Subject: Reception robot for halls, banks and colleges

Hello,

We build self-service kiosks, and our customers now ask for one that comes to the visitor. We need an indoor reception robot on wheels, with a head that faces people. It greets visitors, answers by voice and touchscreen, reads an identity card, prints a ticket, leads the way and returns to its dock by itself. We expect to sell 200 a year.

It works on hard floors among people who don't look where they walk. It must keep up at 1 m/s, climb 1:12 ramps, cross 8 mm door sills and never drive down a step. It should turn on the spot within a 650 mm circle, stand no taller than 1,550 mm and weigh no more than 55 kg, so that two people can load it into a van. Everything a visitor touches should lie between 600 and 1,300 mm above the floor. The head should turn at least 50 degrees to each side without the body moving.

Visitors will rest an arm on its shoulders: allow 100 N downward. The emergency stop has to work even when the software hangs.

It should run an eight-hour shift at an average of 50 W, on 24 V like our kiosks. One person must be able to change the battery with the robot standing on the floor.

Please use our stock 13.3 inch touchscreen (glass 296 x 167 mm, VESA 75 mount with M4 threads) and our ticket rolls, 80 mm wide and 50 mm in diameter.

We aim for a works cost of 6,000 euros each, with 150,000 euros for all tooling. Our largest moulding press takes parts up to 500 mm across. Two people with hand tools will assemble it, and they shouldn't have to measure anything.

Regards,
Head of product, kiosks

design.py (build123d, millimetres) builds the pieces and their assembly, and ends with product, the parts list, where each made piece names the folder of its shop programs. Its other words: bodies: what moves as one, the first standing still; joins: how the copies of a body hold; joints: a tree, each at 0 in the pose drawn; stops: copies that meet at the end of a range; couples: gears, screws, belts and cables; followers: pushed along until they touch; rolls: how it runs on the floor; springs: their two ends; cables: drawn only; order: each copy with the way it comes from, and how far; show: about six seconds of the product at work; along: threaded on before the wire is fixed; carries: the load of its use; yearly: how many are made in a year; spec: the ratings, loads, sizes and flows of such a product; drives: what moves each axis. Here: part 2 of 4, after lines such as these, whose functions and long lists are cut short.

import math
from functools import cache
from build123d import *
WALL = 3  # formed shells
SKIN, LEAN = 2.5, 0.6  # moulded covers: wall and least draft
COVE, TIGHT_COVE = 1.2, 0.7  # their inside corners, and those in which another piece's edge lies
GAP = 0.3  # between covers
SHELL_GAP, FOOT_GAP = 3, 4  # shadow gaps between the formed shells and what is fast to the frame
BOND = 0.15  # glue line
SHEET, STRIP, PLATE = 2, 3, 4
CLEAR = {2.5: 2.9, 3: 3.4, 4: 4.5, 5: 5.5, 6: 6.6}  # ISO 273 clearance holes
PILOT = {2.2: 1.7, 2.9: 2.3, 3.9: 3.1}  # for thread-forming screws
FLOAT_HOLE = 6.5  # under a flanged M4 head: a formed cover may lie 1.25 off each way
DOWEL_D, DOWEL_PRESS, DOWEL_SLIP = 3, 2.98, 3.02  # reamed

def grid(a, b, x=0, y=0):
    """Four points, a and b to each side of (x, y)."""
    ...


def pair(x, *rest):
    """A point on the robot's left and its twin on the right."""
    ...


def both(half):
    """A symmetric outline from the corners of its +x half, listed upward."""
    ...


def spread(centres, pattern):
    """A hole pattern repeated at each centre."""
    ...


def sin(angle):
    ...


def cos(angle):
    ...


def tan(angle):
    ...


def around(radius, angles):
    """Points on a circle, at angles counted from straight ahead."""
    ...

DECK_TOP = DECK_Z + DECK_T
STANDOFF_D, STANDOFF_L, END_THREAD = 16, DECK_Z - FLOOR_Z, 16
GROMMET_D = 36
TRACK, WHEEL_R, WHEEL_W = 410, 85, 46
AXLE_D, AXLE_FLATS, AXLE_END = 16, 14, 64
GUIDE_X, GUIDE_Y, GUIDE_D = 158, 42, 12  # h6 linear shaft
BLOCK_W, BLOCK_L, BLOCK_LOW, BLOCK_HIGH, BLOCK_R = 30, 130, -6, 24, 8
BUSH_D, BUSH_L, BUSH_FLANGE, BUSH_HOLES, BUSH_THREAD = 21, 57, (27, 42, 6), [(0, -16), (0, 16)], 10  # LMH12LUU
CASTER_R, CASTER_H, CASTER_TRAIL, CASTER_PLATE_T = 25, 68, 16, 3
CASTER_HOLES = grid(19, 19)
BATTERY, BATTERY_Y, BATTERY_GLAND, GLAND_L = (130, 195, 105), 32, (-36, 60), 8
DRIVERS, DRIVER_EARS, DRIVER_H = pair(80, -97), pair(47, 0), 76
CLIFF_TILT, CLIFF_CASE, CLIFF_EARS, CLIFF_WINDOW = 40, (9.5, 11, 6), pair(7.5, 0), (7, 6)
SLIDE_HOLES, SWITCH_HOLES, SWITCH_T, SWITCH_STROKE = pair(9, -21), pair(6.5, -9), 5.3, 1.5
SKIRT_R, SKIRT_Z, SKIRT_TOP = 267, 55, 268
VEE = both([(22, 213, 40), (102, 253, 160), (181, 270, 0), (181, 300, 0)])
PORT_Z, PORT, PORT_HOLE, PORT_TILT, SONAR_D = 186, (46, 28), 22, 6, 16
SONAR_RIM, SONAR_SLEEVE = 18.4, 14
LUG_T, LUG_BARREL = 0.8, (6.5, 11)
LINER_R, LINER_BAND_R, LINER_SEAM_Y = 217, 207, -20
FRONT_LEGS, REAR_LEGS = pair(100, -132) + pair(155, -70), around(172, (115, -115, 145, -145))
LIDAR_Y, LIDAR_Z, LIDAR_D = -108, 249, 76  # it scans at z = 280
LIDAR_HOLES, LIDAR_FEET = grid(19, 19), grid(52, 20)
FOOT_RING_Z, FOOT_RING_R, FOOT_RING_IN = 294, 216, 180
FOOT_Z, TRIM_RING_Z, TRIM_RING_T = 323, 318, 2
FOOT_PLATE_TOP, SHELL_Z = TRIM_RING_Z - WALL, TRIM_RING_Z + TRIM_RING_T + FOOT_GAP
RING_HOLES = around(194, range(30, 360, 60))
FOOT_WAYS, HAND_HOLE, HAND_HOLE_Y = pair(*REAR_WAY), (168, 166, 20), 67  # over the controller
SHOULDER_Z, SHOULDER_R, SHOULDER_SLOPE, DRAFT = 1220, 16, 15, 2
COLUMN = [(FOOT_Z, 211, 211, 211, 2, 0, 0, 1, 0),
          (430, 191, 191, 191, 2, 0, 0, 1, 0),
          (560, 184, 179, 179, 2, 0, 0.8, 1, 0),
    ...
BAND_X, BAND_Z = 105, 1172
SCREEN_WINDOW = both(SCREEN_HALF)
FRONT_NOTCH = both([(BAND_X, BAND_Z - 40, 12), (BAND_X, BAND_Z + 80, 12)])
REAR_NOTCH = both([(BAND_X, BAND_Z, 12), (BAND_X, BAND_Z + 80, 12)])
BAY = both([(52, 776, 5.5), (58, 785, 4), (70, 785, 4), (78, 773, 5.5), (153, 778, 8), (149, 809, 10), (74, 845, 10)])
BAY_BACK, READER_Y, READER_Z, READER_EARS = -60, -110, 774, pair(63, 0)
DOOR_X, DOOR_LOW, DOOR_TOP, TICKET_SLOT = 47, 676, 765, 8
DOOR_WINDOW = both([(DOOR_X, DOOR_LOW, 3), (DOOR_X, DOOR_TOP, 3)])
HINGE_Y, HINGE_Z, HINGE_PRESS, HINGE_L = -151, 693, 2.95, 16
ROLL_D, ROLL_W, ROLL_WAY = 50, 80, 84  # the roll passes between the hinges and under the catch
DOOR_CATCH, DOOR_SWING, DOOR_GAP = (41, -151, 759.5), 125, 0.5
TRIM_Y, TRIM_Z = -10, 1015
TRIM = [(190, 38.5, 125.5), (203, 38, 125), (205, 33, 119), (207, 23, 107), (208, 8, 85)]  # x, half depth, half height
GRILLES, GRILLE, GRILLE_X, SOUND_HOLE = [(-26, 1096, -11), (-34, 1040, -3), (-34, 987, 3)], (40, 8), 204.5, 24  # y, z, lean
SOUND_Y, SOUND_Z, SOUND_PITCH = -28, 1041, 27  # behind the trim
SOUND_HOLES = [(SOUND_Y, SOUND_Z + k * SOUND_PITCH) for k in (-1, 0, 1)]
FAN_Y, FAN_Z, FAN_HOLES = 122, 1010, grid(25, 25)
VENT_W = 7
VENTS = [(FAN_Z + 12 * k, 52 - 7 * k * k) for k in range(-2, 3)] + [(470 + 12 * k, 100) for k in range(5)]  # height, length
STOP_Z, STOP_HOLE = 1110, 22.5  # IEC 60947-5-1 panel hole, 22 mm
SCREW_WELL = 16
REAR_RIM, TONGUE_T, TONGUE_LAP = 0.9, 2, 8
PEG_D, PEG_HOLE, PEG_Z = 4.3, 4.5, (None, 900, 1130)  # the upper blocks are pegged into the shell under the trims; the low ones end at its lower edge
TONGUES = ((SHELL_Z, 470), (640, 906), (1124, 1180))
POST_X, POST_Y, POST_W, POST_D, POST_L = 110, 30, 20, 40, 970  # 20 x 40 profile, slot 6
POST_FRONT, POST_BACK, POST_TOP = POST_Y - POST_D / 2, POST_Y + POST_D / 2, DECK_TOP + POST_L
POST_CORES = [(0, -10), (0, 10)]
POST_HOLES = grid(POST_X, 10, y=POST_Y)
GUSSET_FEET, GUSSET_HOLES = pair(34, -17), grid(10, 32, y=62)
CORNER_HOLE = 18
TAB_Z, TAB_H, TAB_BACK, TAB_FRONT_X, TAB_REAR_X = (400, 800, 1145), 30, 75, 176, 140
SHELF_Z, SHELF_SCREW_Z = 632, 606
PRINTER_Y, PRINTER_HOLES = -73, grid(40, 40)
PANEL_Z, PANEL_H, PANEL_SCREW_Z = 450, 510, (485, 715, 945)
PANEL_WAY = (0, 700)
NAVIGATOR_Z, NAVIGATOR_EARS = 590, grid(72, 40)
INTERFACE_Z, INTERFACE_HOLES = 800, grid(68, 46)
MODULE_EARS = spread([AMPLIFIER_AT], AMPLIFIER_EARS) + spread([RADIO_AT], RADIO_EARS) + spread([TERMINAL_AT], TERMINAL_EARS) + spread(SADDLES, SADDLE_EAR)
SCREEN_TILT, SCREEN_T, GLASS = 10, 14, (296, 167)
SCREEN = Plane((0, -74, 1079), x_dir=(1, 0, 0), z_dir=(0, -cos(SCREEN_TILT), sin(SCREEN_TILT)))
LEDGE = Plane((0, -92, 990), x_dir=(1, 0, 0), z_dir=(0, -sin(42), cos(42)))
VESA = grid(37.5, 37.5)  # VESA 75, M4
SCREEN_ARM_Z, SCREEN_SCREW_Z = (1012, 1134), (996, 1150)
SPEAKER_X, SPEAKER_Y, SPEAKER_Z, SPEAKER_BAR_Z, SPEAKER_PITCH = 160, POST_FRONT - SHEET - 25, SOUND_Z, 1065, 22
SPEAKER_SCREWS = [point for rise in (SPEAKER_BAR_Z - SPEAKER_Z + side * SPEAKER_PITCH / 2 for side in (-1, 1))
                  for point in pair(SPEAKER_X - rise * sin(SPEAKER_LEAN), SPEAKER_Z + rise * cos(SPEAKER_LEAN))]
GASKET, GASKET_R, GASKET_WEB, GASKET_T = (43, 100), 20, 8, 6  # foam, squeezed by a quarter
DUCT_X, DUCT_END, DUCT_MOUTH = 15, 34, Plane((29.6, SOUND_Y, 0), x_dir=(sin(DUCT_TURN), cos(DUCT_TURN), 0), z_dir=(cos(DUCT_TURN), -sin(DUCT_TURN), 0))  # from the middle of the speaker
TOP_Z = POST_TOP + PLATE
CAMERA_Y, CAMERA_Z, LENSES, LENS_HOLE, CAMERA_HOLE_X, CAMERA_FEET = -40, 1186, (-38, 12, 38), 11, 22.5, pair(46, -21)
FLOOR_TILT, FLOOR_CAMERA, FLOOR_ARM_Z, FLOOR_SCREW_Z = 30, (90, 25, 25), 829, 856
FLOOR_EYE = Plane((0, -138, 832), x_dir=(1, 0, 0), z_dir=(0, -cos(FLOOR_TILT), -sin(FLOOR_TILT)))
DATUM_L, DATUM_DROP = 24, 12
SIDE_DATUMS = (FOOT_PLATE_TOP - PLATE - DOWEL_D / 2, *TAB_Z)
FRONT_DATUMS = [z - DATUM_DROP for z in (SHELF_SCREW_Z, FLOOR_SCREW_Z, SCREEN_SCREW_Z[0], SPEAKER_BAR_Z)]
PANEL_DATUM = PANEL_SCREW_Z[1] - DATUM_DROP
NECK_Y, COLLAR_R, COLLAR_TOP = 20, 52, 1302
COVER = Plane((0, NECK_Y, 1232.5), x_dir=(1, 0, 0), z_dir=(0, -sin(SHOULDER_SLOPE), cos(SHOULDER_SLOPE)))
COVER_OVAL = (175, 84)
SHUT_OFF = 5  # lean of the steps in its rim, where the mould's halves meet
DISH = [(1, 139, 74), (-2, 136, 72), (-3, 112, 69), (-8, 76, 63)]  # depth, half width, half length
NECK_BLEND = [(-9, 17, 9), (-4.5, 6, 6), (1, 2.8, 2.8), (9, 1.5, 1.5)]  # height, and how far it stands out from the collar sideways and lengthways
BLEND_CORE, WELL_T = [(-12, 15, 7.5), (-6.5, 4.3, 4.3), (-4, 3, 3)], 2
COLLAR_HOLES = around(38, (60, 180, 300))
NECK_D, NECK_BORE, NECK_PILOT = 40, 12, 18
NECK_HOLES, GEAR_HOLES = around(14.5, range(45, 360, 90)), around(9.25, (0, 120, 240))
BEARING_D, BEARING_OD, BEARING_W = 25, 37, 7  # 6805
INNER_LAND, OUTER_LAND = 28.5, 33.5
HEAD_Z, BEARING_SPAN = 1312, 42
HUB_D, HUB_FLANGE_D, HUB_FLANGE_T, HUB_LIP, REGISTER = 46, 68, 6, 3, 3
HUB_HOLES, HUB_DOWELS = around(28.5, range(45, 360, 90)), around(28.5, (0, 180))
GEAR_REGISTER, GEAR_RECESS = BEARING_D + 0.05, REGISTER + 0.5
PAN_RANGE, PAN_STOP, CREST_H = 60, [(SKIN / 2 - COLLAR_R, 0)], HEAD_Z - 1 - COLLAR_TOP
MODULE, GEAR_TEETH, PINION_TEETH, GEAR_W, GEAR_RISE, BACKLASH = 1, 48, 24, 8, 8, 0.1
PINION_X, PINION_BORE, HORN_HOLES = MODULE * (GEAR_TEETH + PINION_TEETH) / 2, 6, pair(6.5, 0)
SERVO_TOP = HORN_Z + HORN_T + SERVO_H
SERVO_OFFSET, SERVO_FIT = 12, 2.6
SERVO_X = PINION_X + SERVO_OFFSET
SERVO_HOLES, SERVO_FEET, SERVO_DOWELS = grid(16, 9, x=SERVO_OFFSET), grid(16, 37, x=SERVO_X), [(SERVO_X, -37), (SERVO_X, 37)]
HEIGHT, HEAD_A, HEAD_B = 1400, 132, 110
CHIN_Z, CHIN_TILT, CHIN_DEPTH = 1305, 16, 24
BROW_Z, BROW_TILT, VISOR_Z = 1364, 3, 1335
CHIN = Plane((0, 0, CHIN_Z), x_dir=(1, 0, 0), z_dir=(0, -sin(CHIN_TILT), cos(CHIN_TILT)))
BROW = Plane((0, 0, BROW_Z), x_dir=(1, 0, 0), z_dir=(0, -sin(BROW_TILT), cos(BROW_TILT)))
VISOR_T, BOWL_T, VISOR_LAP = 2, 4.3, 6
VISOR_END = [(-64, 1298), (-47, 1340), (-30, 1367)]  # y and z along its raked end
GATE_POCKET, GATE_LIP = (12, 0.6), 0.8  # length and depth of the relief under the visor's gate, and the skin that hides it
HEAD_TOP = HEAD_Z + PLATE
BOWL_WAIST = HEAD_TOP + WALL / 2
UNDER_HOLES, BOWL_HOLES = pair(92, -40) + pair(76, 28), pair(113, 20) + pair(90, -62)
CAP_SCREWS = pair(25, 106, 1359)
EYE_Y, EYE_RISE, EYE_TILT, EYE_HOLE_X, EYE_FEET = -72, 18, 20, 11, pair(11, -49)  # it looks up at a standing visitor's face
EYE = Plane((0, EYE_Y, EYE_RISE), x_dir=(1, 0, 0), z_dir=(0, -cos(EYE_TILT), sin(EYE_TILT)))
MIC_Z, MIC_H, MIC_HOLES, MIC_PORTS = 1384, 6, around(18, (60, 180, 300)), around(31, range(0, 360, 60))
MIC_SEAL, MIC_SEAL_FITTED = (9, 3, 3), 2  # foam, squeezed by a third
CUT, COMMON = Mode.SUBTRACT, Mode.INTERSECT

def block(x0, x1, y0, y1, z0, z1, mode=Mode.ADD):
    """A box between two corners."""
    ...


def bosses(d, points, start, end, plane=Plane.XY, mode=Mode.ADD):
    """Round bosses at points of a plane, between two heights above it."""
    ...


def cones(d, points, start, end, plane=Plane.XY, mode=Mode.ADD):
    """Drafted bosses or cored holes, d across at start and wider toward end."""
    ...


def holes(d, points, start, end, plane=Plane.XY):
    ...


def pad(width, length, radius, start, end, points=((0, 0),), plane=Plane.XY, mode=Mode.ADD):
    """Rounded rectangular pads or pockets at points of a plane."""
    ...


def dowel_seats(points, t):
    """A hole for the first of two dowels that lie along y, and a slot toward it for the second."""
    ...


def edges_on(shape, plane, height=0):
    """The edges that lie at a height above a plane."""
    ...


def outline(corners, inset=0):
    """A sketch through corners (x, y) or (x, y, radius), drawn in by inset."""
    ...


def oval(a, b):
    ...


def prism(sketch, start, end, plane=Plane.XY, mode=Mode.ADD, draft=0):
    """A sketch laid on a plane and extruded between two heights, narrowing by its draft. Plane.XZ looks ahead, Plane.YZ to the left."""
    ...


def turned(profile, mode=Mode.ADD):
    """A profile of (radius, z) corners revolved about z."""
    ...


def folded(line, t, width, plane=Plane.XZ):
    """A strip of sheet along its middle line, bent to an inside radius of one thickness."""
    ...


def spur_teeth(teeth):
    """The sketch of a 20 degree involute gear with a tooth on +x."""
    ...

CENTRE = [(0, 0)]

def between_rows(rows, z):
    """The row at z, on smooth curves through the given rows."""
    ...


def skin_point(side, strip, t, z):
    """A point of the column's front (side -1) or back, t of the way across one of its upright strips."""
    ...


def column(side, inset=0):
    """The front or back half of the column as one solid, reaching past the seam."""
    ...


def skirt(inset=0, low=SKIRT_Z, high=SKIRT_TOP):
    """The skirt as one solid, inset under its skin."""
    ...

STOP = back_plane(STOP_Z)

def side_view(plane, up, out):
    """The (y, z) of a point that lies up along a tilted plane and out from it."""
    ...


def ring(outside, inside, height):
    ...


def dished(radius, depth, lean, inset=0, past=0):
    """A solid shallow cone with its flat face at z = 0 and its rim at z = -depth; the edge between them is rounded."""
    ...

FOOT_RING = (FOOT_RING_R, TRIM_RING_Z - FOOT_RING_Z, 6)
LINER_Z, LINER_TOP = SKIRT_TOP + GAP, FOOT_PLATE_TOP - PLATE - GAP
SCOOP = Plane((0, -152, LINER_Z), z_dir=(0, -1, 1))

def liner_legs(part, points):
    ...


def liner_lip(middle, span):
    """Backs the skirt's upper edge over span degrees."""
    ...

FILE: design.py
@cache
def scoop(inset):
    """The V-shaped hollow under the lidar's view."""
    with BuildPart() as part:
        prism(outline(VEE, GAP + inset), 0, SKIRT_R, Plane.XZ)
        split(bisect_by=SCOOP.offset(inset))
        split(bisect_by=Plane.XY.offset(LINER_Z + 1 + inset), keep=Keep.BOTTOM)
    return part.part


@cache
def make_window_liner():
    with BuildPart() as part:
        add(scoop(0))
        add(skirt(2, high=SKIRT_TOP + 5), mode=COMMON)
        bosses(2 * LINER_R, CENTRE, LINER_Z, LINER_Z + SKIN)
        fillet(part.edges().sort_by_distance(SCOOP.origin)[0], COVE)
        hollow = scoop(SKIN)
        add(hollow.fillet(COVE, edges_on(hollow, SCOOP, SKIN).sort_by(Axis.Z)[:-1]), mode=CUT)
        split(bisect_by=Plane.XZ.offset(-LINER_SEAM_Y))
        prism(outline(both([(LINER_BAND_R - 1, LINER_SEAM_Y - SKIN), (LINER_BAND_R - 1, LINER_SEAM_Y)])), LINER_Z + SKIN, LINER_TOP, draft=LEAN)
        fillet(part.edges().sort_by_distance((0, LINER_SEAM_Y - SKIN, LINER_Z + SKIN))[0], COVE)
        holes(LIDAR_D + 4, [(0, LIDAR_Y)], LINER_Z, LINER_TOP)
        liner_legs(part, FRONT_LEGS)
        for middle in (73, -73):
            liner_lip(middle, 20)
    return part.part


@cache
def make_rear_liner():
    with BuildPart() as part:
        cones(2 * LINER_BAND_R - 1, CENTRE, LINER_TOP, LINER_Z)
        cones(2 * (LINER_BAND_R - SKIN), CENTRE, LINER_Z, LINER_TOP, mode=CUT)
        bosses(2 * LINER_R, CENTRE, LINER_Z, LINER_Z + SKIN)
        fillet(edges_on(part, Plane.XY, LINER_Z + SKIN).sort_by(SortBy.LENGTH)[:2], COVE)
        holes(322, CENTRE, LINER_Z, LINER_TOP)
        split(bisect_by=Plane.XZ.offset(-LINER_SEAM_Y - GAP), keep=Keep.BOTTOM)
        liner_legs(part, REAR_LEGS)
        liner_lip(180, 186)
    return part.part


@cache
def make_foot_plate():
    with BuildPart() as part:
        bosses(408, CENTRE, 0, PLATE)
        pad(POST_W + 2, POST_D + 2, 2, 0, PLATE, pair(POST_X, POST_Y), mode=CUT)
        holes(GROMMET_D, FOOT_WAYS, 0, PLATE)
        pad(*HAND_HOLE, 0, PLATE, [(0, HAND_HOLE_Y)], mode=CUT)  # for a hand and a driver to the controller, which comes out this way
        holes(9, FRONT_LEGS + REAR_LEGS, 0, PLATE)  # for a driver to the liners' screws
        holes(CLEAR[5], grid(POST_X, POST_D / 2 + CORNER_HOLE, y=POST_Y), 0, PLATE)
        holes(4, RING_HOLES, 0, PLATE)
    return part.part


@cache
def make_foot_ring():
    with BuildPart() as part:
        add(dished(*FOOT_RING))
        add(dished(*FOOT_RING, WALL, 1), mode=CUT)
        holes(2 * FOOT_RING_IN, CENTRE, -WALL, 0)
        holes(CLEAR[4], RING_HOLES, -WALL, 0)
    return part.part


@cache
def make_trim_ring():
    with BuildPart() as part:
        add(ring(2 * COLUMN[0][1] + 3, 2 * FOOT_RING_IN + 6, TRIM_RING_T))
        holes(CLEAR[5], RING_HOLES, 0, TRIM_RING_T)
    return part.part


# ---------------------------------------------------------------- frame

def post_section():
    slot = outline(both([(2.5, -6.5), (5.5, -3.5), (5.5, -1.8), (3.1, -1.8), (3.1, 1)]))
    with BuildSketch() as shape:
        RectangleRounded(POST_W, POST_D, 1.5)
        for turn, x, y in [(0, 0, POST_D / 2), (180, 0, -POST_D / 2)] + [(-90 * s, s * POST_W / 2, y) for s in (1, -1) for _, y in POST_CORES]:
            add(Pos(x, y) * Rot(0, 0, turn) * slot, mode=CUT)
        Polygon(*both([(2.5, -6), (8, -1), (8, 1), (2.5, 6)]), align=None, mode=CUT)
        with Locations(*POST_CORES):
            Circle(2.1, mode=CUT)
    return shape.sketch


@cache
def make_frame_post():
    with BuildPart() as part:
        prism(post_section(), 0, POST_L)
        holes(5, POST_CORES, 0, END_THREAD)
        holes(5, POST_CORES, POST_L - END_THREAD, POST_L)
        holes(DOWEL_D, [(0, z - DECK_TOP) for z in SIDE_DATUMS], -POST_W, POST_W, Plane.YZ)
        holes(DOWEL_D, [(0, z - DECK_TOP) for z in FRONT_DATUMS], 0, POST_D, Plane.XZ)
        holes(DOWEL_D, [(0, PANEL_DATUM - DECK_TOP)], -POST_D, 0, Plane.XZ)
    return part.part


@cache
def make_gusset():
    """Its web stands against the post at y = 0."""
    with BuildPart() as part:
        folded([(-27, STRIP / 2), (-STRIP / 2, STRIP / 2), (-STRIP / 2, 106)], STRIP, 90, Plane.YZ)
        prism(outline(both([(45, 0), (45, 20), (20, 106, 5)])), 0, 30, Plane.XZ, COMMON)
        holes(CLEAR[5], GUSSET_FEET, 0, STRIP)
        holes(CLEAR[5], GUSSET_HOLES, 0, STRIP, Plane.XZ)
    return part.part


@cache
def make_shell_tab():
    """A channel on the post's outer face, at x = 0: the long flange takes the front shell, the short one the rear."""
    face, t = POST_X + POST_W / 2, PLATE / 2
    with BuildPart() as part:
        folded([(TAB_FRONT_X + 8 - face, t), (t, t), (t, TAB_BACK - t), (TAB_REAR_X + 10 - face, TAB_BACK - t)], PLATE, TAB_H, Plane.XY)
        holes(CLEAR[5], [(POST_Y + y, 0) for _, y in POST_CORES], 0, PLATE, Plane.YZ)
        holes(CLEAR[3], [(POST_Y, 0)], 0, PLATE, Plane.YZ)
        holes(FLOAT_HOLE, [(TAB_FRONT_X - face, 0)], -PLATE, 0, Plane.XZ)
        holes(4, [(TAB_REAR_X - face, 0)], -TAB_BACK, PLATE - TAB_BACK, Plane.XZ)
    return part.part


def post_screws(heights):
    return [point for z in heights for point in pair(POST_X, z)]


def datum_holes(screw_z):
    """For the pins under a pair of screws in the posts' front."""
    holes(CLEAR[3], post_screws([screw_z - DATUM_DROP]), -POST_FRONT, 0, Plane.XZ)


@cache
def make_printer_shelf():
    y, z, half = POST_FRONT - SHEET / 2, SHELF_Z - SHEET / 2, POST_X + POST_W / 2
    with BuildPart() as part:
        folded([(y, SHELF_SCREW_Z - 24), (y, z), (-130, z)], SHEET, 2 * half, Plane.YZ)
        prism(outline(both([(62, -130, 8), (half, -15), (half, POST_FRONT)])), 0, SHELF_Z, mode=COMMON)
        holes(CLEAR[5], post_screws([SHELF_SCREW_Z]), -POST_FRONT, 0, Plane.XZ)
        datum_holes(SHELF_SCREW_Z)
        holes(CLEAR[4], spread([(0, PRINTER_Y)], PRINTER_HOLES), SHELF_Z - SHEET, SHELF_Z)
    return part.part


@cache
def make_electronics_panel():
    """Drawn with the height above the floor as y."""
    with BuildPart() as part:
        pad(2 * POST_X + POST_W - 1, PANEL_H, 6, 0, PLATE, [(0, PANEL_Z + PANEL_H / 2)])
        holes(GROMMET_D, [PANEL_WAY], 0, PLATE)
        holes(CLEAR[5], post_screws(PANEL_SCREW_Z), 0, PLATE)
        holes(CLEAR[3], post_screws([PANEL_DATUM]), 0, PLATE)
        holes(4, spread([(0, NAVIGATOR_Z)], NAVIGATOR_EARS), 0, PLATE)
        holes(3, spread([(0, INTERFACE_Z)], INTERFACE_HOLES) + MODULE_EARS, 0, PLATE)
    return part.part


@cache
def make_screen_bracket():
    middle, y = SCREEN.offset(-WALL - SCREEN_T - SHEET / 2), POST_FRONT - SHEET / 2
    face = lambda z: (middle.origin.Y + (z - middle.origin.Z) * tan(SCREEN_TILT), z)
    low, high = SCREEN_ARM_Z
    with BuildPart() as part:
        folded([(y, low - 35), (y, low), face(low), face(high), (y, high), (y, high + 26)], SHEET, 2 * POST_X + POST_W - 1, Plane.YZ)
        holes(CLEAR[5], post_screws(SCREEN_SCREW_Z), -POST_FRONT, 0, Plane.XZ)
        datum_holes(SCREEN_SCREW_Z[0])
        holes(CLEAR[4], VESA, -SHEET, SHEET, middle)
        pad(48, 70, 8, -SHEET, SHEET, CENTRE + pair(80, 0), middle, CUT)
    return part.part


@cache
def make_speaker_bar():
    with BuildPart() as part:
        pad(2 * SPEAKER_X + 24, 40, 5, 0, SHEET)
        holes(CLEAR[5], pair(POST_X, 0), 0, SHEET)
        holes(CLEAR[3], pair(POST_X, -DATUM_DROP), 0, SHEET)
        holes(CLEAR[4], spread([(0, -SPEAKER_BAR_Z)], SPEAKER_SCREWS), 0, SHEET)
    return part.part


@cache
def make_speaker_duct():
    """Leads the sound from the cone to the holes behind the side trim; the right one is the left one turned over."""
    width, height = GASKET
    front, back = SOUND_Y - width / 2, POST_FRONT - SHEET
    middle = [((front + back) / 2, 0)]
    with BuildPart() as part:
        pad(back - front, height, GASKET_R, DUCT_X, DUCT_END, middle, Plane.YZ)
        split(bisect_by=DUCT_MOUTH, keep=Keep.BOTTOM)
        room = pad(back - front - 2 * SHEET, height - 2 * SHEET, GASKET_R - SHEET, DUCT_X + SHEET, DUCT_END - SHEET, middle, Plane.YZ, Mode.PRIVATE)
        add(room.split(DUCT_MOUTH.offset(-SHEET), Keep.BOTTOM), mode=CUT)
        prism(Pos(SPEAKER_Y, 0) * oval(21, 43), DUCT_X, DUCT_X + SHEET, Plane.YZ, CUT)
        pad(width - 2 * GASKET_WEB, height - 2 * GASKET_WEB, GASKET_R - GASKET_WEB, -SHEET, 0, plane=DUCT_MOUTH, mode=CUT)
    return part.part


@cache
def make_speaker_gasket():
    width, height = GASKET
    with BuildPart() as part:
        pad(width, height, GASKET_R, 0, GASKET_T)
        pad(width - 2 * GASKET_WEB, height - 2 * GASKET_WEB, GASKET_R - GASKET_WEB, 0, GASKET_T, mode=CUT)
    return part.part


@cache
def make_floor_camera_arm():
    y, half = POST_FRONT - SHEET / 2, POST_X + POST_W / 2
    width, height, depth = FLOOR_CAMERA
    tip = side_view(FLOOR_EYE, height / 2, -depth - SHEET / 2)
    knee = (tip[0] + (tip[1] - FLOOR_ARM_Z) * tan(FLOOR_TILT), FLOOR_ARM_Z)
    with BuildPart() as part:
        folded([(y, FLOOR_SCREW_Z + 10), (y, FLOOR_ARM_Z), knee, tip], SHEET, 2 * half, Plane.YZ)
        prism(outline(both([(width / 2 - 5, -150), (width / 2 - 5, BAY_BACK + 10, 8), (half, -8), (half, POST_FRONT)])), 0, HEIGHT, mode=COMMON)
        holes(CLEAR[5], post_screws([FLOOR_SCREW_Z]), -POST_FRONT, 0, Plane.XZ)
        datum_holes(FLOOR_SCREW_Z)
        holes(CLEAR[3], pair(CAMERA_HOLE_X, 0), -depth - SHEET, -depth, FLOOR_EYE)
        holes(12, CENTRE, -depth - SHEET, -depth, FLOOR_EYE)
    return part.part


@cache
def make_top_plate():
    neck = [(0, NECK_Y)]
    with BuildPart() as part:
        prism(outline(both([(70, -35, 8), (125, 2, 8), (125, 58, 8), (60, 80, 8)])), 0, PLATE)
        holes(NECK_PILOT + 0.2, neck, 0, PLATE)
        holes(CLEAR[5], POST_HOLES, 0, PLATE)
        holes(CLEAR[4], spread(neck, NECK_HOLES), 0, PLATE)
        holes(4, spread(neck, COLLAR_HOLES) + CAMERA_FEET, 0, PLATE)
    return part.part


@cache
def make_camera_bracket():
    y, z = CAMERA_Y + SHEET / 2, POST_TOP - SHEET / 2
    with BuildPart() as part:
        folded([(-12, z), (y, z), (y, CAMERA_Z + 8)], SHEET, 110, Plane.YZ)
        holes(CLEAR[4], CAMERA_FEET, POST_TOP - SHEET, POST_TOP)
        holes(CLEAR[3], pair(CAMERA_HOLE_X, CAMERA_Z), 0, -CAMERA_Y, Plane.XZ)
    return part.part


# ---------------------------------------------------------------- column shells

@cache
def make_front_shell():
    with BuildPart() as part:
        add(column(-1))
        add(column(-1, WALL), mode=CUT)
        block(-250, 250, -250, -GAP, SHELL_Z, HEIGHT, COMMON)
        for window in (SCREEN_WINDOW, FRONT_NOTCH, BAY, DOOR_WINDOW):
            prism(outline(window), 0, 250, Plane.XZ, CUT)
        holes(SOUND_HOLE, SOUND_HOLES, -250, 250, Plane.YZ)
        holes(PEG_HOLE, [(TRIM_Y, z) for z in PEG_Z if z], -250, 250, Plane.YZ)
    return part.part


def vent_slots():
    with BuildSketch() as shape:
        for z, length in VENTS:
            with Locations((0, z)):
                SlotOverall(length, VENT_W)
    return shape.sketch


REAR_SCREWS = [point for z in TAB_Z for point in pair(TAB_REAR_X, z)]


@cache
def make_rear_shell():
    with BuildPart() as part:
        add(column(1))
        add(column(1, WALL), mode=CUT)
        block(-250, 250, REAR_RIM, 250, SHELL_Z, HEIGHT, COMMON)
        prism(outline(REAR_NOTCH), -250, 0, Plane.XZ, CUT)
        prism(vent_slots(), -250, 0, Plane.XZ, CUT)
        holes(SCREW_WELL, REAR_SCREWS, -250, 0, Plane.XZ)
        holes(STOP_HOLE, CENTRE, -10, 10, STOP)
    return part.part


def seam_wall(y, z):
    """The x of the column's inside near its side seam, less a gap."""
    half, front, back, n, *_ = between_rows(COLUMN, z)
    lean = between_rows(COLUMN, z + 1)[0] - half
    return (half - abs(y) * tan(DRAFT)) * (1 - abs(y / (front if y < 0 else back)) ** n) ** (1 / n) - (WALL + GAP) * math.hypot(1, lean)


def seam_tongue(low, high):
    """Laps behind both shells; its rib lies against the front shell's rim."""
    sections = []
    for z in (low + (high - low) * k / 6 for k in range(7)):
        wall = lambda y, out=0: (seam_wall(y, z) + out, y)
        rim, seam = 0.1 - GAP, REAR_RIM - 0.2
        corners = [wall(-2 * TONGUE_LAP), wall(rim), wall(rim, 1.5), wall(seam, 1.5), wall(seam), wall(TONGUE_LAP - 2), wall(TONGUE_LAP, -0.8),
                   wall(TONGUE_LAP, -TONGUE_T), wall(-2 * TONGUE_LAP, -TONGUE_T)]
        sections.append(Pos(0, 0, z) * outline(corners))
    loft(sections)


@cache
def front_block(z, right=False):
    """Bonded inside the front shell; its insert takes a screw from behind, and its tongue keeps the seam flush."""
    level = TAB_Z.index(z)
    with BuildPart() as part:
        if right:
            add(mirror(front_block(z), Plane.YZ, mode=Mode.PRIVATE))
        else:
            prism(outline([(TAB_FRONT_X - 7, 0), (TAB_FRONT_X - 7, -14), (TAB_FRONT_X + 2, -36), (220, -36), (220, 0)]), z - TAB_H / 2, z + TAB_H / 2)
            add(column(-1, WALL + BOND), mode=COMMON)
            seam_tongue(*TONGUES[level])
            if peg := PEG_Z[level]:
                bosses(PEG_D, [(TRIM_Y, peg)], seam_wall(TRIM_Y, peg) - 1, seam_wall(TRIM_Y, peg) + 2.5, Plane.YZ)
            holes(5, [(TAB_FRONT_X, z)], 0, 10, Plane.XZ)
    return part.part


@cache
def rear_boss(z, right=False):
    """Bonded inside the rear shell, with a spigot in the routed hole; the screw lies at the bottom of its well."""
    point = [(TAB_REAR_X, z)]
    with BuildPart() as part:
        if right:
            add(mirror(rear_boss(z), Plane.YZ, mode=Mode.PRIVATE))
        else:
            pad(30, 34, 6, -200, -TAB_BACK - 2, point, Plane.XZ)
            add(Pos(0, -4, 0) * column(1, WALL + BOND), mode=CUT)
            add(column(1, WALL + BOND), mode=COMMON)
            add(bosses(SCREW_WELL - 0.4, point, -200, -TAB_BACK, Plane.XZ, Mode.PRIVATE) & Pos(0, WALL, 0) * column(1, WALL + BOND))
            holes(SCREW_WELL - 4, point, -200, -TAB_BACK - 5, Plane.XZ)
            holes(FLOAT_HOLE, point, -200, -TAB_BACK, Plane.XZ)
    return part.part


def make_low_left_block():
    return front_block(TAB_Z[0])


def make_low_right_block():
    return front_block(TAB_Z[0], True)


def make_middle_left_block():
    return front_block(TAB_Z[1])


def make_middle_right_block():
    return front_block(TAB_Z[1], True)


def make_top_left_block():
    return front_block(TAB_Z[2])


def make_top_right_block():
    return front_block(TAB_Z[2], True)


def make_low_left_boss():
    return rear_boss(TAB_Z[0])


def make_low_right_boss():
    return rear_boss(TAB_Z[0], True)


def make_middle_left_boss():
    return rear_boss(TAB_Z[1])


def make_middle_right_boss():
    return rear_boss(TAB_Z[1], True)


def make_top_left_boss():
    return rear_boss(TAB_Z[2])


def make_top_right_boss():
    return rear_boss(TAB_Z[2], True)


@cache
def make_fan_duct():
    fan = [(0, FAN_Z)]
    with BuildPart() as part:
        pad(64, 64, 6, -200, -FAN_Y, fan, Plane.XZ)
        add(column(1, WALL + BOND), mode=COMMON)
        holes(59, fan, -200, -FAN_Y, Plane.XZ)
        holes(PILOT[3.9], spread(fan, FAN_HOLES), -FAN_Y - 12, -FAN_Y, Plane.XZ)
    return part.part


@cache
def make_screen_surround():
    """Lines the chest window, frames the glass and slopes forward under it as a ledge."""
    back, front = 55, 150
    opening = GLASS[1] * cos(SCREEN_TILT) + WALL * sin(SCREEN_TILT)
    with BuildPart() as part:
        prism(outline(SCREEN_WINDOW, SHELL_GAP), back, front, Plane.XZ, draft=LEAN)
        split(bisect_by=SCREEN.offset(-WALL))
        add(column(-1), mode=COMMON)
        recess = prism(outline(SCREEN_WINDOW, SHELL_GAP + SKIN - GAP / 2), front, back, Plane.XZ, Mode.PRIVATE, LEAN)
        recess = recess.split(SCREEN).split(LEDGE)
        add(recess.fillet(COVE, edges_on(recess, SCREEN) + edges_on(recess, LEDGE)), mode=CUT)
        hollow = prism(outline(SCREEN_WINDOW, SHELL_GAP + SKIN + GAP / 2), back, front, Plane.XZ, Mode.PRIVATE, LEAN)
        hollow = hollow.split(LEDGE.offset(-WALL), Keep.BOTTOM)
        add(hollow.fillet(TIGHT_COVE, edges_on(hollow, LEDGE, -WALL) - edges_on(hollow, Plane.XZ, back)) & column(-1, WALL), mode=CUT)
        pad(GLASS[0] + 2 * GAP, opening + 2 * GAP, 1, back, front, [(0, SCREEN.offset(-WALL / 2).origin.Z)], Plane.XZ, CUT)
    return part.part


@cache
def bay(inset):
    """The card bay, less the pod in its roof that houses the floor camera."""
    width, height, _ = FLOOR_CAMERA
    low = side_view(FLOOR_EYE, -height / 2, 0)[1] - 3
    with BuildPart() as part:
        prism(outline(BAY, GAP / 2 + inset), 168, inset - BAY_BACK, Plane.XZ, draft=LEAN)
        pod = prism(outline(both([(width / 2 + 3 + inset, low - inset, 3 + inset), (width / 2 + 3 + inset, low + 50)])), -BAY_BACK - 5, 168, Plane.XZ, Mode.PRIVATE, LEAN)
        pod = pod.split(FLOOR_EYE.offset(1.5 + inset), Keep.BOTTOM)
        add(pod.fillet(COVE + inset, edges_on(pod, FLOOR_EYE, 1.5 + inset)), mode=CUT)
        back = edges_on(part, Plane.XZ, inset - BAY_BACK)
        fillet(back + (part.edges(Select.NEW) - back), COVE if inset else COVE + 2)
    return part.part


@cache
def make_waist_insert():
    """The card bay; two ridges in its floor lead a card onto the reader."""
    ears = spread([(0, READER_Y)], READER_EARS)
    with BuildPart() as part:
        prism(outline(both([(159, 768, 10), (157, 814, 10), (76, 853, 10)])), 168, -BAY_BACK, Plane.XZ, draft=LEAN)
        add(column(-1, WALL + BOND), mode=COMMON)
        add(Pos(0, WALL, 0) * column(-1, WALL + BOND), mode=CUT)
        add(bay(0) & column(-1))
        roots = part.edges(Select.NEW)
        rear = max(Wire.combine(roots), key=lambda wire: min(v.Y for v in wire.vertices()))  # the shell's edge lies in the front one
        middles = [edge @ 0.5 for edge in rear.edges()]
        fillet(roots.filter_by(lambda edge: edge @ 0.5 in middles), TIGHT_COVE)
        add(bay(SKIN), mode=CUT)
        y, z = side_view(FLOOR_EYE, 0, WALL)
        pad(72, 14, 3, -y - 9, 9 - y, [(0, z)], Plane.XZ, CUT)
        pad(92.6, 62.6, 3, READER_Z, READER_Z + 8, [(0, READER_Y)], mode=CUT)
        cones(6.5, ears, READER_Z, READER_Z + 12.5)
        holes(PILOT[2.9], ears, READER_Z, READER_Z + 11.5)
    return part.part


@cache
def make_door_frame():
    x, y, z = DOOR_CATCH
    with BuildPart() as part:
        block(-ROLL_WAY / 2 - HINGE_L, ROLL_WAY / 2 + HINGE_L, -200, y + 6, DOOR_LOW - 8, z + 4.5)
        add(column(-1, WALL + BOND), mode=COMMON)
        block(-DOOR_X, DOOR_X, -200, 0, DOOR_LOW, DOOR_TOP, CUT)
        block(x - 5, DOOR_X + 1, y, y + 6, z - 4.5, z + 4.5)
        holes(6.2, [(x, z)], -y - 3, -y, Plane.XZ)
        holes(3.3, [(HINGE_Y, HINGE_Z)], -100, 100, Plane.YZ)
    return part.part

@cache
def make_printer_door():
    """Drops forward to load paper; the ticket leaves through the slot under it."""
    x, y, z = DOOR_CATCH
    with BuildPart() as part:
        prism(outline(DOOR_WINDOW, DOOR_GAP), 100, 200, Plane.XZ)
        add(column(-1, WALL), mode=CUT)
        bosses(9, [(x, z)], -y, 200, Plane.XZ)
        for side in (1, -1):
            ends = sorted((side * (DOOR_X - DOOR_GAP), side * ROLL_WAY / 2))
            pad(20, 8, 3.9, *ends, [(HINGE_Y - 6, HINGE_Z)], Plane.YZ)
        add(column(-1), mode=COMMON)
        block(-DOOR_X, DOOR_X, -200, 0, DOOR_LOW, DOOR_LOW + TICKET_SLOT, CUT)
        grip = -skin_point(-1, "floor", 0.5, DOOR_TOP - 6).Y
        pad(32, 5, 2, grip - 1.5, 200, [(0, DOOR_TOP - 6)], Plane.XZ, CUT)  # nail grip
        holes(6.2, [(x, z)], -y, 3 - y, Plane.XZ)
        holes(HINGE_PRESS, [(HINGE_Y, HINGE_Z)], -100, 100, Plane.YZ)
    return part.part


@cache
def trim_body(inset):
    with BuildPart() as part:
        loft([Plane.YZ.offset(x - inset) * Pos(TRIM_Y, TRIM_Z) * oval(a - inset, b - inset) for x, a, b in TRIM], ruled=True)
    return part.part


@cache
def make_left_trim():
    """Covers the seam at the speaker."""
    with BuildPart() as part:
        add(trim_body(0))
        add(trim_body(SKIN), mode=CUT)
        add(Pos(BOND, 0, 0) * column(-1), mode=CUT)
        with BuildSketch(Plane.YZ):
            for y, z, lean in GRILLES:
                with Locations((y, z)):
                    SlotOverall(GRILLE[0] + 0.2, GRILLE[1] + 0.2, rotation=90 + lean)
        extrude(amount=250, mode=CUT)
    return part.part


@cache
def make_right_trim():
    with BuildPart() as part:
        add(mirror(make_left_trim(), Plane.YZ, mode=Mode.PRIVATE))
    return part.part


@cache
def make_speaker_grille():
    with BuildPart() as part:
        with BuildSketch():
            SlotOverall(*GRILLE)
            with GridLocations(12.6, 0, 3, 1):
                RectangleRounded(11.4, 5.4, 1.8, mode=CUT)
        extrude(amount=WALL)
    return part.part


@cache
def dish(under=0):
    with BuildPart() as part:
        loft([COVER.offset(depth - under) * oval(a + under, b + under) for depth, a, b in DISH], ruled=True)
    return part.part


@cache
def drum(inset):
    """The shoulder cover's oval, up to its sloping top."""
    with BuildPart() as part:
        loft([Pos(0, NECK_Y, z) * oval(*(r - inset - (z - SHOULDER_Z) * tan(1) for r in COVER_OVAL)) for z in (BAND_Z + 18 - 9 * inset, COLLAR_TOP)], ruled=True)
        split(bisect_by=COVER.offset(-inset), keep=Keep.BOTTOM)
    return part.part


@cache
def shoulders(rise):
    """What lies to each side of the cover's bands, up to rise above the shells."""
    seat, half = SHOULDER_Z + rise, BAND_X - SHELL_GAP
    profile = outline([(-150, POST_TOP), (180, POST_TOP), (180, seat), (0, seat), (-150, seat - 150 * tan(SHOULDER_SLOPE))])
    with BuildPart() as part:
        for side in (1, -1):
            wing = prism(profile, side * half, side * 220, Plane.YZ, Mode.PRIVATE)
            add(wing.split(Plane((side * half, 0, SHOULDER_Z - WALL / 2), z_dir=(side * cos(SHUT_OFF), 0, -sin(SHUT_OFF)))))
    return part.part


COLLAR_FOOT = 2 * (COLLAR_R - (COLLAR_TOP - TOP_Z - WALL) * tan(LEAN))


@cache
def make_shoulder_cover():
    """A dished oval with a band down the front for the depth camera, and one down the back; the well round the neck stands on the top plate."""
    neck, half = [(0, NECK_Y)], BAND_X - SHELL_GAP
    with BuildPart() as part:
        add(drum(0))
        fillet(part.faces().sort_by(Axis.Z)[-1].edges(), 2.5)
        add(shoulders(SHELL_GAP), mode=CUT)
        add(block(-half, half, -150, -25, BAND_Z + GAP, HEIGHT, Mode.PRIVATE) & column(-1))
        add(prism(outline(REAR_NOTCH, SHELL_GAP), -150, -60, Plane.XZ, Mode.PRIVATE) & column(1))
        add(block(-110, 110, -150, -20, POST_TOP, HEIGHT, Mode.PRIVATE) & column(-1, WALL), mode=CUT)
        add(block(-110, 110, 55, 150, POST_TOP, HEIGHT, Mode.PRIVATE) & column(1, WALL), mode=CUT)
        add(drum(SKIN).fillet(COVE, edges_on(drum(SKIN), COVER, -SKIN)) - dish(SKIN), mode=CUT)
        add(dish(), mode=CUT)
        for rows, mode in ((NECK_BLEND, Mode.ADD), (BLEND_CORE, CUT)):
            loft([Pos(0, 0, rise) * (COVER * oval(COLLAR_R + a, (COLLAR_R + b) / cos(SHOULDER_SLOPE))) for rise, a, b in rows], mode=mode)
        well = cones(COLLAR_FOOT + 2 * (GAP + WELL_T), neck, TOP_Z, COLLAR_TOP, mode=Mode.PRIVATE).split(COVER.offset(-3), Keep.BOTTOM)
        add(well.fillet(COVE + WELL_T, edges_on(well, Plane.XY, TOP_Z)))
        cones(COLLAR_FOOT + 2 * GAP, neck, TOP_Z + WALL, HEIGHT, mode=CUT)
        fillet(edges_on(part, Plane.XY, TOP_Z + WALL), COVE)
        holes(NECK_D + 1, neck, TOP_Z, HEIGHT)
        holes(CLEAR[4], spread(neck, COLLAR_HOLES), TOP_Z, TOP_Z + WALL)
        holes(LENS_HOLE, [(x, CAMERA_Z) for x in LENSES], 55, 100, Plane.XZ)
        side = max(part.faces().filter_by(GeomType.BSPLINE), key=lambda face: max(v.X for v in face.vertices()) - min(v.Z for v in face.vertices()))
        fillet(side.edges().filter_by(lambda edge: abs(edge.center().X) < half - GAP and edge.center().Z < SHOULDER_Z), COVE)  # the bands' roots
        fillet(edges_on(part, COVER, BLEND_CORE[-1][0] * cos(SHOULDER_SLOPE)).sort_by(SortBy.LENGTH)[-1], TIGHT_COVE)  # the well's root
    return part.part


# ---------------------------------------------------------------- neck and head

@cache
def make_neck_collar():
    """A crest on its rim, hidden in the head, ends where the head's stop screw arrives 5 degrees past the range."""
    height = COLLAR_TOP - TOP_Z - WALL
    crest, free = height + CREST_H, PAN_RANGE + 11
    with BuildPart() as part:
        cones(COLLAR_FOOT, CENTRE, 0, height)
        fillet(edges_on(part, Plane.XY), COVE + SKIN)
        turned([(0, height), (COLLAR_R, height), (COLLAR_R - CREST_H * tan(LEAN), crest), (0, crest)])
        prism(outline(CENTRE + around(80, [-90 + free * k / 3 for k in (-3, -1, 1, 3)])), crest, height, mode=CUT, draft=1)
        cones(COLLAR_FOOT - 2 * SKIN, CENTRE, WALL, crest, mode=CUT)
        fillet(edges_on(part, Plane.XY, WALL), COVE)
        holes(NECK_D + 0.6, CENTRE, 0, WALL)
        holes(CLEAR[4], COLLAR_HOLES, 0, WALL)
    return part.part


NECK_L = HEAD_Z + REGISTER - TOP_Z
NECK_SHOULDER = NECK_L - REGISTER - BEARING_SPAN
NECK_TOP_END = [(BEARING_D / 2 - 0.5, NECK_L), (BEARING_D / 2, NECK_L - 1), (BEARING_D / 2, NECK_SHOULDER), (INNER_LAND / 2, NECK_SHOULDER),
                (INNER_LAND / 2, NECK_SHOULDER - 6), (NECK_D / 2, NECK_SHOULDER - 12)]
NECK_FOOT_END = [(NECK_PILOT / 2 - 0.5, -REGISTER), (NECK_PILOT / 2, 0.5 - REGISTER), (NECK_PILOT / 2, 0), (NECK_D / 2 - 0.5, 0), (NECK_D / 2, 0.5)]
NECK_THREAD = 10


@cache
def make_neck_post():
    with BuildPart() as part:
        turned([(NECK_BORE / 2, -REGISTER), *NECK_FOOT_END, *NECK_TOP_END[::-1], (NECK_BORE / 2, NECK_L)])
        holes(4, NECK_HOLES, 0, NECK_THREAD)
        holes(3.3, NECK_HOLES, 0, NECK_THREAD + 3)
        holes(3, GEAR_HOLES, NECK_L - NECK_THREAD, NECK_L)
        holes(2.5, GEAR_HOLES, NECK_L - NECK_THREAD - 3, NECK_L)
    return part.part


HUB_L = BEARING_SPAN + HUB_LIP
HUB_BORE = [(BEARING_OD / 2 + 0.5, 0), (BEARING_OD / 2, -1), (BEARING_OD / 2, -BEARING_SPAN), (OUTER_LAND / 2, -BEARING_SPAN), (OUTER_LAND / 2, -HUB_L)]
HUB_BARREL = [(HUB_D / 2 - 0.5, -HUB_L), (HUB_D / 2, 0.5 - HUB_L), (HUB_D / 2, -HUB_FLANGE_T), (HUB_FLANGE_D / 2, -HUB_FLANGE_T)]


@cache
def make_neck_hub():
    with BuildPart() as part:
        turned([*HUB_BORE, *HUB_BARREL, (HUB_FLANGE_D / 2, 0)])
        holes(3, HUB_HOLES, -HUB_FLANGE_T, 0)
        holes(DOWEL_PRESS, HUB_DOWELS, -HUB_FLANGE_T, 0)
    return part.part


SPACER_L = BEARING_SPAN - 2 * BEARING_W
INNER_SPACER, OUTER_SPACER = (INNER_LAND, BEARING_D + 0.2, SPACER_L), (BEARING_OD - 0.2, OUTER_LAND, SPACER_L)


def make_inner_spacer():
    return ring(*INNER_SPACER)


def make_outer_spacer():
    return ring(*OUTER_SPACER)


@cache
def make_neck_gear():
    """Stands still on the post, and clamps the bearings' inner rings with its hub."""
    with BuildPart() as part:
        prism(spur_teeth(GEAR_TEETH), GEAR_RISE, GEAR_RISE + GEAR_W)
        bosses(INNER_LAND, CENTRE, 0, GEAR_RISE)
        holes(GEAR_REGISTER, CENTRE, 0, GEAR_RECESS)
        holes(NECK_BORE, CENTRE, 0, GEAR_RISE + GEAR_W)
        holes(CLEAR[3], GEAR_HOLES, GEAR_RECESS, GEAR_RISE + GEAR_W)
    return part.part


@cache
def make_pinion():
    with BuildPart() as part:
        prism(spur_teeth(PINION_TEETH), 0, GEAR_W)
        holes(PINION_BORE, CENTRE, 0, GEAR_W)
        holes(CLEAR[2.5], HORN_HOLES, 0, GEAR_W)
    return part.part


@cache
def make_head_plate():
    with BuildPart() as part:
        prism(oval(HEAD_A - 9, HEAD_B - 9), 0, PLATE)
        block(-HEAD_A, HEAD_A, -80, 42, 0, PLATE, COMMON)
        holes(OUTER_LAND, CENTRE, 0, PLATE)
        holes(30, [(-84, -5)], 0, PLATE)
        holes(CLEAR[6], PAN_STOP, 0, PLATE)
        holes(CLEAR[3], HUB_HOLES + UNDER_HOLES, 0, PLATE)
        holes(3, BOWL_HOLES + SERVO_FEET + EYE_FEET, 0, PLATE)
        dowel_seats(HUB_DOWELS, PLATE)
        holes(DOWEL_PRESS, SERVO_DOWELS, 0, PLATE)
    return part.part


@cache
def make_servo_bracket():
    """A bridge on two dowelled feet. Its bends run along the gears' line of centres, and its locating holes and slot are cut after bending."""
    top = SERVO_TOP - HEAD_TOP
    with BuildPart() as part:
        folded(both([(42, SHEET / 2), (27, SHEET / 2), (27, top + SHEET / 2)]), SHEET, 44, Plane.YZ.offset(SERVO_X))
        holes(CLEAR[3], SERVO_FEET, 0, SHEET)
        dowel_seats(SERVO_DOWELS, SHEET)
        holes(SERVO_FIT, spread([(PINION_X, 0)], SERVO_HOLES), top, top + SHEET)
    return part.part


@cache
def make_eye_bracket():
    tip = side_view(EYE, 13, -SHEET / 2)
    knee = (tip[0] - (tip[1] - SHEET / 2) * tan(EYE_TILT), SHEET / 2)
    with BuildPart() as part:
        folded([(EYE_FEET[0][1] + 7, SHEET / 2), knee, tip], SHEET, 36, Plane.YZ)
        holes(CLEAR[3], EYE_FEET, 0, SHEET)
        holes(CLEAR[3], pair(EYE_HOLE_X, 0), -SHEET, 0, EYE)
        holes(10, CENTRE, -SHEET, 0, EYE)
    return part.part


@cache
def chin_dome(inset):
    """Half an ellipsoid under the head's sloping lower edge."""
    a, b = HEAD_A - 1 - inset, (HEAD_B - 1) / cos(CHIN_TILT) - inset
    with BuildPart() as part:
        with BuildSketch(Plane.XZ):
            Ellipse(a, CHIN_DEPTH - inset)
            Rectangle(2 * a, 2 * CHIN_DEPTH, align=(Align.MIN, Align.MAX), mode=COMMON)
        revolve(axis=Axis.Z)
        scale(by=(1, b / a, 1), about=(0, 0, 0))
    return CHIN * part.part


@cache
def make_head_underside():
    with BuildPart() as part:
        add(chin_dome(0))
        add(chin_dome(SKIN), mode=CUT)
        holes(2 * COLLAR_R + 4, CENTRE, TOP_Z, HEIGHT)
        for point in UNDER_HOLES:
            boss = cones(6, [point], HEAD_Z, TOP_Z, mode=Mode.PRIVATE)
            add(boss & chin_dome(1))
            add(boss.split(CHIN.offset(-5)))
            cones(PILOT[2.9] - 0.2, [point], HEAD_Z - (22 if point[1] < 0 else 13), HEAD_Z, mode=CUT)
    return part.part


@cache
def visor_field(inset=0):
    """What the visor covers: its lower edge runs along the chin, and its ends rake backward, cut across the wall so that they are blunt."""
    with BuildPart() as part:
        with BuildSketch(Plane.XZ):
            with Locations((0, VISOR_Z + inset)):
                Ellipse(HEAD_A, HEAD_B * tan(CHIN_TILT))
                Rectangle(2 * HEAD_A, 60, align=(Align.CENTER, Align.MIN))
        extrude(amount=HEAD_A)
        with BuildSketch(Plane.YZ):
            with BuildLine():
                end = ThreePointArc(*[(y - inset, z) for y, z in VISOR_END])
                Polyline(end @ 1, end @ 1 - (HEAD_A, 0), end @ 0 - (HEAD_A, 0), end @ 0)
            make_face()
        extrude(amount=2 * HEAD_A, both=True, mode=COMMON)
    return part.part


@cache
def head_oval(inset, lean=LEAN):
    """The head's upright wall, inset under its skin at the waist, and narrowing upward by lean."""
    with BuildPart() as part:
        loft([Pos(0, 0, z) * oval(*(r - inset - (z - BOWL_WAIST) * tan(lean) for r in (HEAD_A, HEAD_B))) for z in (SHOULDER_Z, HEIGHT)], ruled=True)
    return part.part


@cache
def make_head_bowl():
    """The white band; the visor lies on a ledge in its front, whose sill is relieved for what is left of the visor's gate."""
    (length, depth), sill = GATE_POCKET, VISOR_Z - HEAD_B * tan(CHIN_TILT)
    with BuildPart() as part:
        add(head_oval(0))
        split(bisect_by=CHIN.offset(GAP))
        split(bisect_by=BROW, keep=Keep.BOTTOM)
        loft([Pos(0, 0, BOWL_WAIST + z) * oval(*(r - BOWL_T + abs(z) * tan(LEAN) for r in (HEAD_A, HEAD_B))) for z in (-60, 0, 60)], ruled=True, mode=CUT)
        pocket = block(-length / 2, length / 2, -HEAD_A, -HEAD_B + 2 * BOWL_T, sill - depth, sill + 1, Mode.PRIVATE) & head_oval(GATE_LIP)
        add(visor_field() + pocket - head_oval(VISOR_T + BOND), mode=CUT)
        add(visor_field(VISOR_LAP).split(Plane.XY.offset(BOWL_WAIST + 3)), mode=CUT)
        for x, y in BOWL_HOLES:
            add(block(x - math.copysign(5, x), math.copysign(HEAD_A, x), y - 10, y + 10, HEAD_TOP, HEAD_TOP + WALL, Mode.PRIVATE) & head_oval(WALL))
        holes(CLEAR[3], BOWL_HOLES, HEAD_TOP, HEAD_TOP + WALL)
        for x, y, z in CAP_SCREWS:
            holes(6.5, [(x, z)], -HEAD_B, -y, Plane.XZ)
            holes(3.2, [(x, z)], -HEAD_B, BOWL_T - y, Plane.XZ)
    return part.part


@cache
def make_visor():
    with BuildPart() as part:
        add(head_oval(0))
        add(head_oval(VISOR_T), mode=CUT)
        add(visor_field(GAP), mode=COMMON)
        split(bisect_by=BROW.offset(-GAP), keep=Keep.BOTTOM)
    return part.part


@cache
def crown(inset):
    """The head's shallow dome, on a rim 3 high."""
    a, b, rise = HEAD_A, HEAD_B, HEIGHT - BROW_Z
    radius = (a ** 2 + (rise - 3) ** 2) / (2 * (rise - 3))
    with BuildPart() as part:
        with BuildSketch(Plane.XZ):
            with Locations((0, rise - radius)):
                Circle(radius - inset)
            side = [(a - 2.6 * inset - z * tan(BROW_TILT + 2), z) for z in (-2 * inset, 2 * rise)]
            Polygon(*side, (0, 2 * rise), (0, -2 * inset), align=None, mode=COMMON)
        revolve(axis=Axis.Z)
        scale(by=(1, (b - 2.6 * inset) / (a - 2.6 * inset), 1), about=(0, 0, 0))
    return BROW * part.part


@cache
def make_head_cap(drilled=True):
    with BuildPart() as part:
        add(crown(0))
        loft([BROW.offset(z) * oval(HEAD_A - inset, HEAD_B - inset) for z, inset in ((-3, 4.5), (1, 4))], ruled=True)  # lip
        add(crown(SKIN), mode=CUT)
        for x, y, z in CAP_SCREWS:
            lug = prism(Pos(x, 0) * outline(both([(2.9, y - 14), (2.9, y)])), BROW_Z + 22, z - 3.5, mode=Mode.PRIVATE, draft=LEAN) & head_oval(BOWL_T + BOND, -LEAN)
            add(lug & crown(0.5))
            add(lug.split(BROW.offset(1), Keep.BOTTOM))
            if drilled:
                holes(PILOT[2.9], [(x, z)], -y, 15 - y, Plane.XZ)
        add(cones(4.6, MIC_HOLES, MIC_Z, HEIGHT, mode=Mode.PRIVATE) & crown(0.5))
        holes(PILOT[2.2], MIC_HOLES, MIC_Z, MIC_Z + 8)
        add(cones(7, MIC_PORTS, MIC_Z + MIC_H + MIC_SEAL_FITTED, HEIGHT, mode=Mode.PRIVATE) & crown(0.5))
        holes(MIC_SEAL[1], MIC_PORTS, MIC_Z, HEIGHT + 1)  # microphone ports
    return part.part


def make_microphone_seal():
    return ring(*MIC_SEAL)


# ---------------------------------------------------------------- bought units

@cache
def make_hub_stator():
    """The hub motor's axis is z, with the axle's flats toward -z."""
    with BuildPart() as part:
        bosses(104, CENTRE, -12, 12)
        with PolarLocations(44, 27):
            Box(18, 4, 24, mode=CUT)
        for z in (-12, 3):
            holes(60, CENTRE, z, z + 9)
        bosses(19.96, CENTRE, BLOCK_W / 2 + GUIDE_X - TRACK / 2, 21)
        bosses(AXLE_D, CENTRE, -AXLE_END, 0)
        for side in (1, -1):
            block(side * AXLE_FLATS / 2, side * AXLE_D, -AXLE_D, AXLE_D, -AXLE_END, BLOCK_W / 2 + GUIDE_X - TRACK / 2, CUT)
        holes(8, CENTRE, -AXLE_END, -5)
    return part.part


@cache
def make_hub_rotor():
    with BuildPart() as part:
        turned([(0, 22), (16, 22), (16, 14), (20, 14), (20, 18), (56, 18), (56, -19), (65, -19), (65, 22), (24, 22), (20, 25), (0, 25)])
        with PolarLocations(54.6, 30):
            Box(3.6, 9.5, 24)  # magnets
    return part.part


@cache
def make_hub_cover():
    with BuildPart() as part:
        turned([(11, -25), (20, -25), (24, -22), (65, -22), (65, -19), (56, -19), (56, -17), (20, -17), (20, -15), (16, -15), (16, -22), (11, -22)])
        bosses(6, around(60.5, range(0, 360, 60)), -24, -22)  # screw heads
    return part.part


def make_hub_bearing():
    return ring(32, 20, 7)


@cache
def make_tyre():
    with BuildPart() as part:
        turned([(65, -WHEEL_W / 2), (WHEEL_R, -WHEEL_W / 2, 12), (WHEEL_R, WHEEL_W / 2, 12), (65, WHEEL_W / 2)])
    return part.part


@cache
def make_guide_bush():
    """Its balls take the tyre's overhang and the drive torque, 6.6 N m a bush at most, and still roll freely. Its origin is on top of the flange."""
    width, length, t = BUSH_FLANGE
    with BuildPart() as part:
        bosses(length, CENTRE, -t, 0)
        block(-width / 2, width / 2, -length, length, -t, 0, COMMON)
        bosses(BUSH_D - 0.02, CENTRE, -BUSH_L, 0)
        holes(GUIDE_D + 0.06, CENTRE, -BUSH_L, 0)
        holes(CLEAR[4], BUSH_HOLES, -t, 0)
    return part.part


@cache
def make_caster_plate():
    """The caster's plate and fork have their origin on the floor, under the swivel."""
    with BuildPart() as part:
        pad(50, 50, 5, CASTER_H - CASTER_PLATE_T, CASTER_H)
        bosses(34, CENTRE, 60, CASTER_H)
        bosses(8, CENTRE, 53, 60)
        bosses(13, CENTRE, 52, 53.9)
        holes(CLEAR[4], CASTER_HOLES, 60, CASTER_H)
    return part.part


@cache
def make_caster_fork():
    with BuildPart() as part:
        prism(outline([(-14, 57), (-14, 50), (CASTER_TRAIL - 2, 17, 7), (CASTER_TRAIL + 10, 20, 6), (18, 57)]), -13.5, 13.5, Plane.YZ)
        block(-11, 11, -20, 40, 0, 54, CUT)
        bosses(34, CENTRE, 56, 60)
        holes(8.1, CENTRE, 50, 60)
        bosses(6, [(CASTER_TRAIL, CASTER_R)], -14, 14, Plane.YZ)
    return part.part


@cache
def make_caster_wheel():
    with BuildPart() as part:
        turned([(3.05, -10.9), (8, -10.9), (8, -6), (18, -6), (18, -10), (CASTER_R, -10, 4), (CASTER_R, 10, 4), (18, 10), (18, 6), (8, 6), (8, 10.9), (3.05, 10.9)])
    return part.part


@cache
def make_battery():
    with BuildPart() as part:
        pad(*BATTERY[:2], 8, 0, BATTERY[2])
        fillet(part.faces().sort_by(Axis.Z)[-1].edges(), 3)
        bosses(14, [BATTERY_GLAND], -BATTERY[1] / 2 - GLAND_L, 0, Plane.XZ)  # gland of its own lead
    return part.part


def cased(size, ears, screw, ear_t=2):
    """A case with a mounting flange; its sockets are added by the caller."""
    width, length, height = size
    pad(2 * max(x for x, _ in ears) + 2.5 * screw, length, 2, 0, ear_t)
    pad(width, length, 2, 0, height)
    holes(CLEAR[screw], ears, 0, ear_t)


@cache
def make_motor_driver():
    with BuildPart() as part:
        cased((82, 30, DRIVER_H - 8), DRIVER_EARS, 4)
        pad(18, 10, 1, DRIVER_H - 8, DRIVER_H, CENTRE + pair(26, 0))
        with Locations((0, -13, 36)), GridLocations(8, 0, 9, 1):
            Box(4, 5, 56, mode=CUT)
    return part.part


@cache
def make_cliff_sensor():
    with BuildPart() as part:
        cased(CLIFF_CASE, CLIFF_EARS, 2.5)
        holes(2.5, pair(1.6, 0), 0, 0.5)
    return part.part


@cache
def make_bumper_switch():
    """Its origin lies under the tip of the pressed plunger."""
    with BuildPart() as part:
        block(-9.25, 9.25, -12, -1.2, 0, SWITCH_T)
        holes(2.5, [(0, SWITCH_T / 2)], 0, 7, Plane.XZ)
        holes(2.4, SWITCH_HOLES, 0, SWITCH_T)
    return part.part


@cache
def make_switch_plunger():
    with BuildPart() as part:
        bosses(2.4, [(0, SWITCH_T / 2)], 0, 7, Plane.XZ)
    return part.part


@cache
def make_ultrasonic_sensor():
    """A nut on its barrel draws its rim into the bezel."""
    with BuildPart() as part:
        turned([(0, -22), (SONAR_D / 2, -22), (SONAR_D / 2, 0), (SONAR_RIM / 2, 0), (SONAR_RIM / 2, 1.4, 0.5), (0, 1.4)])
    return part.part


@cache
def make_dock_eye():
    with BuildPart() as part:
        turned([(0, -16), (SONAR_D / 2, -16), (SONAR_D / 2, 0), (10, 0), (10, 3, 2), (0, 3)])
        holes(5, pair(4, 0), 2.5, 3)
    return part.part


@cache
def make_ring_terminal():
    x, top = LUG_BARREL
    with BuildPart() as part:
        pad(8.2, 7, 2, 0, LUG_T, [(0.6, 0)])
        block(3.9, 4.7, -1.5, 1.5, 0, 6)
        bosses(4.5, [(x, 0)], 4, top)
        holes(3.2, CENTRE, 0, LUG_T)
    return part.part


def make_terminal_washer():
    return ring(7, 3.2, 0.5)


@cache
def make_lidar():
    with BuildPart() as part:
        turned([(0, 0), (LIDAR_D / 2, 0), (LIDAR_D / 2, 20), (34, 20), (34, 21), (36.5, 21), (36, 41, 4), (0, 41)])
        holes(9, pair(12, 31), 30, 40, Plane.XZ)
        holes(3, LIDAR_HOLES, 0, 6)
    return part.part


@cache
def make_main_switch():
    with BuildPart() as part:
        block(-10.5, 10.5, -7.5, 7.5, 0, 2)
        block(-9.5, 9.5, -6.35, 6.35, -11, 0)
        prism(outline([(-8.3, 2), (8.3, 2), (8.3, 5), (-8.3, 3)]), -5, 5, Plane.XZ)
        prism(outline(both([(9.5, -8), (10.1, -SKIN - 0.1)])), -2, 2, Plane.XZ)  # catches
        for x in (-3.5, 3.5):
            block(x - 0.4, x + 0.4, -2.4, 2.4, -17, -11)
    return part.part
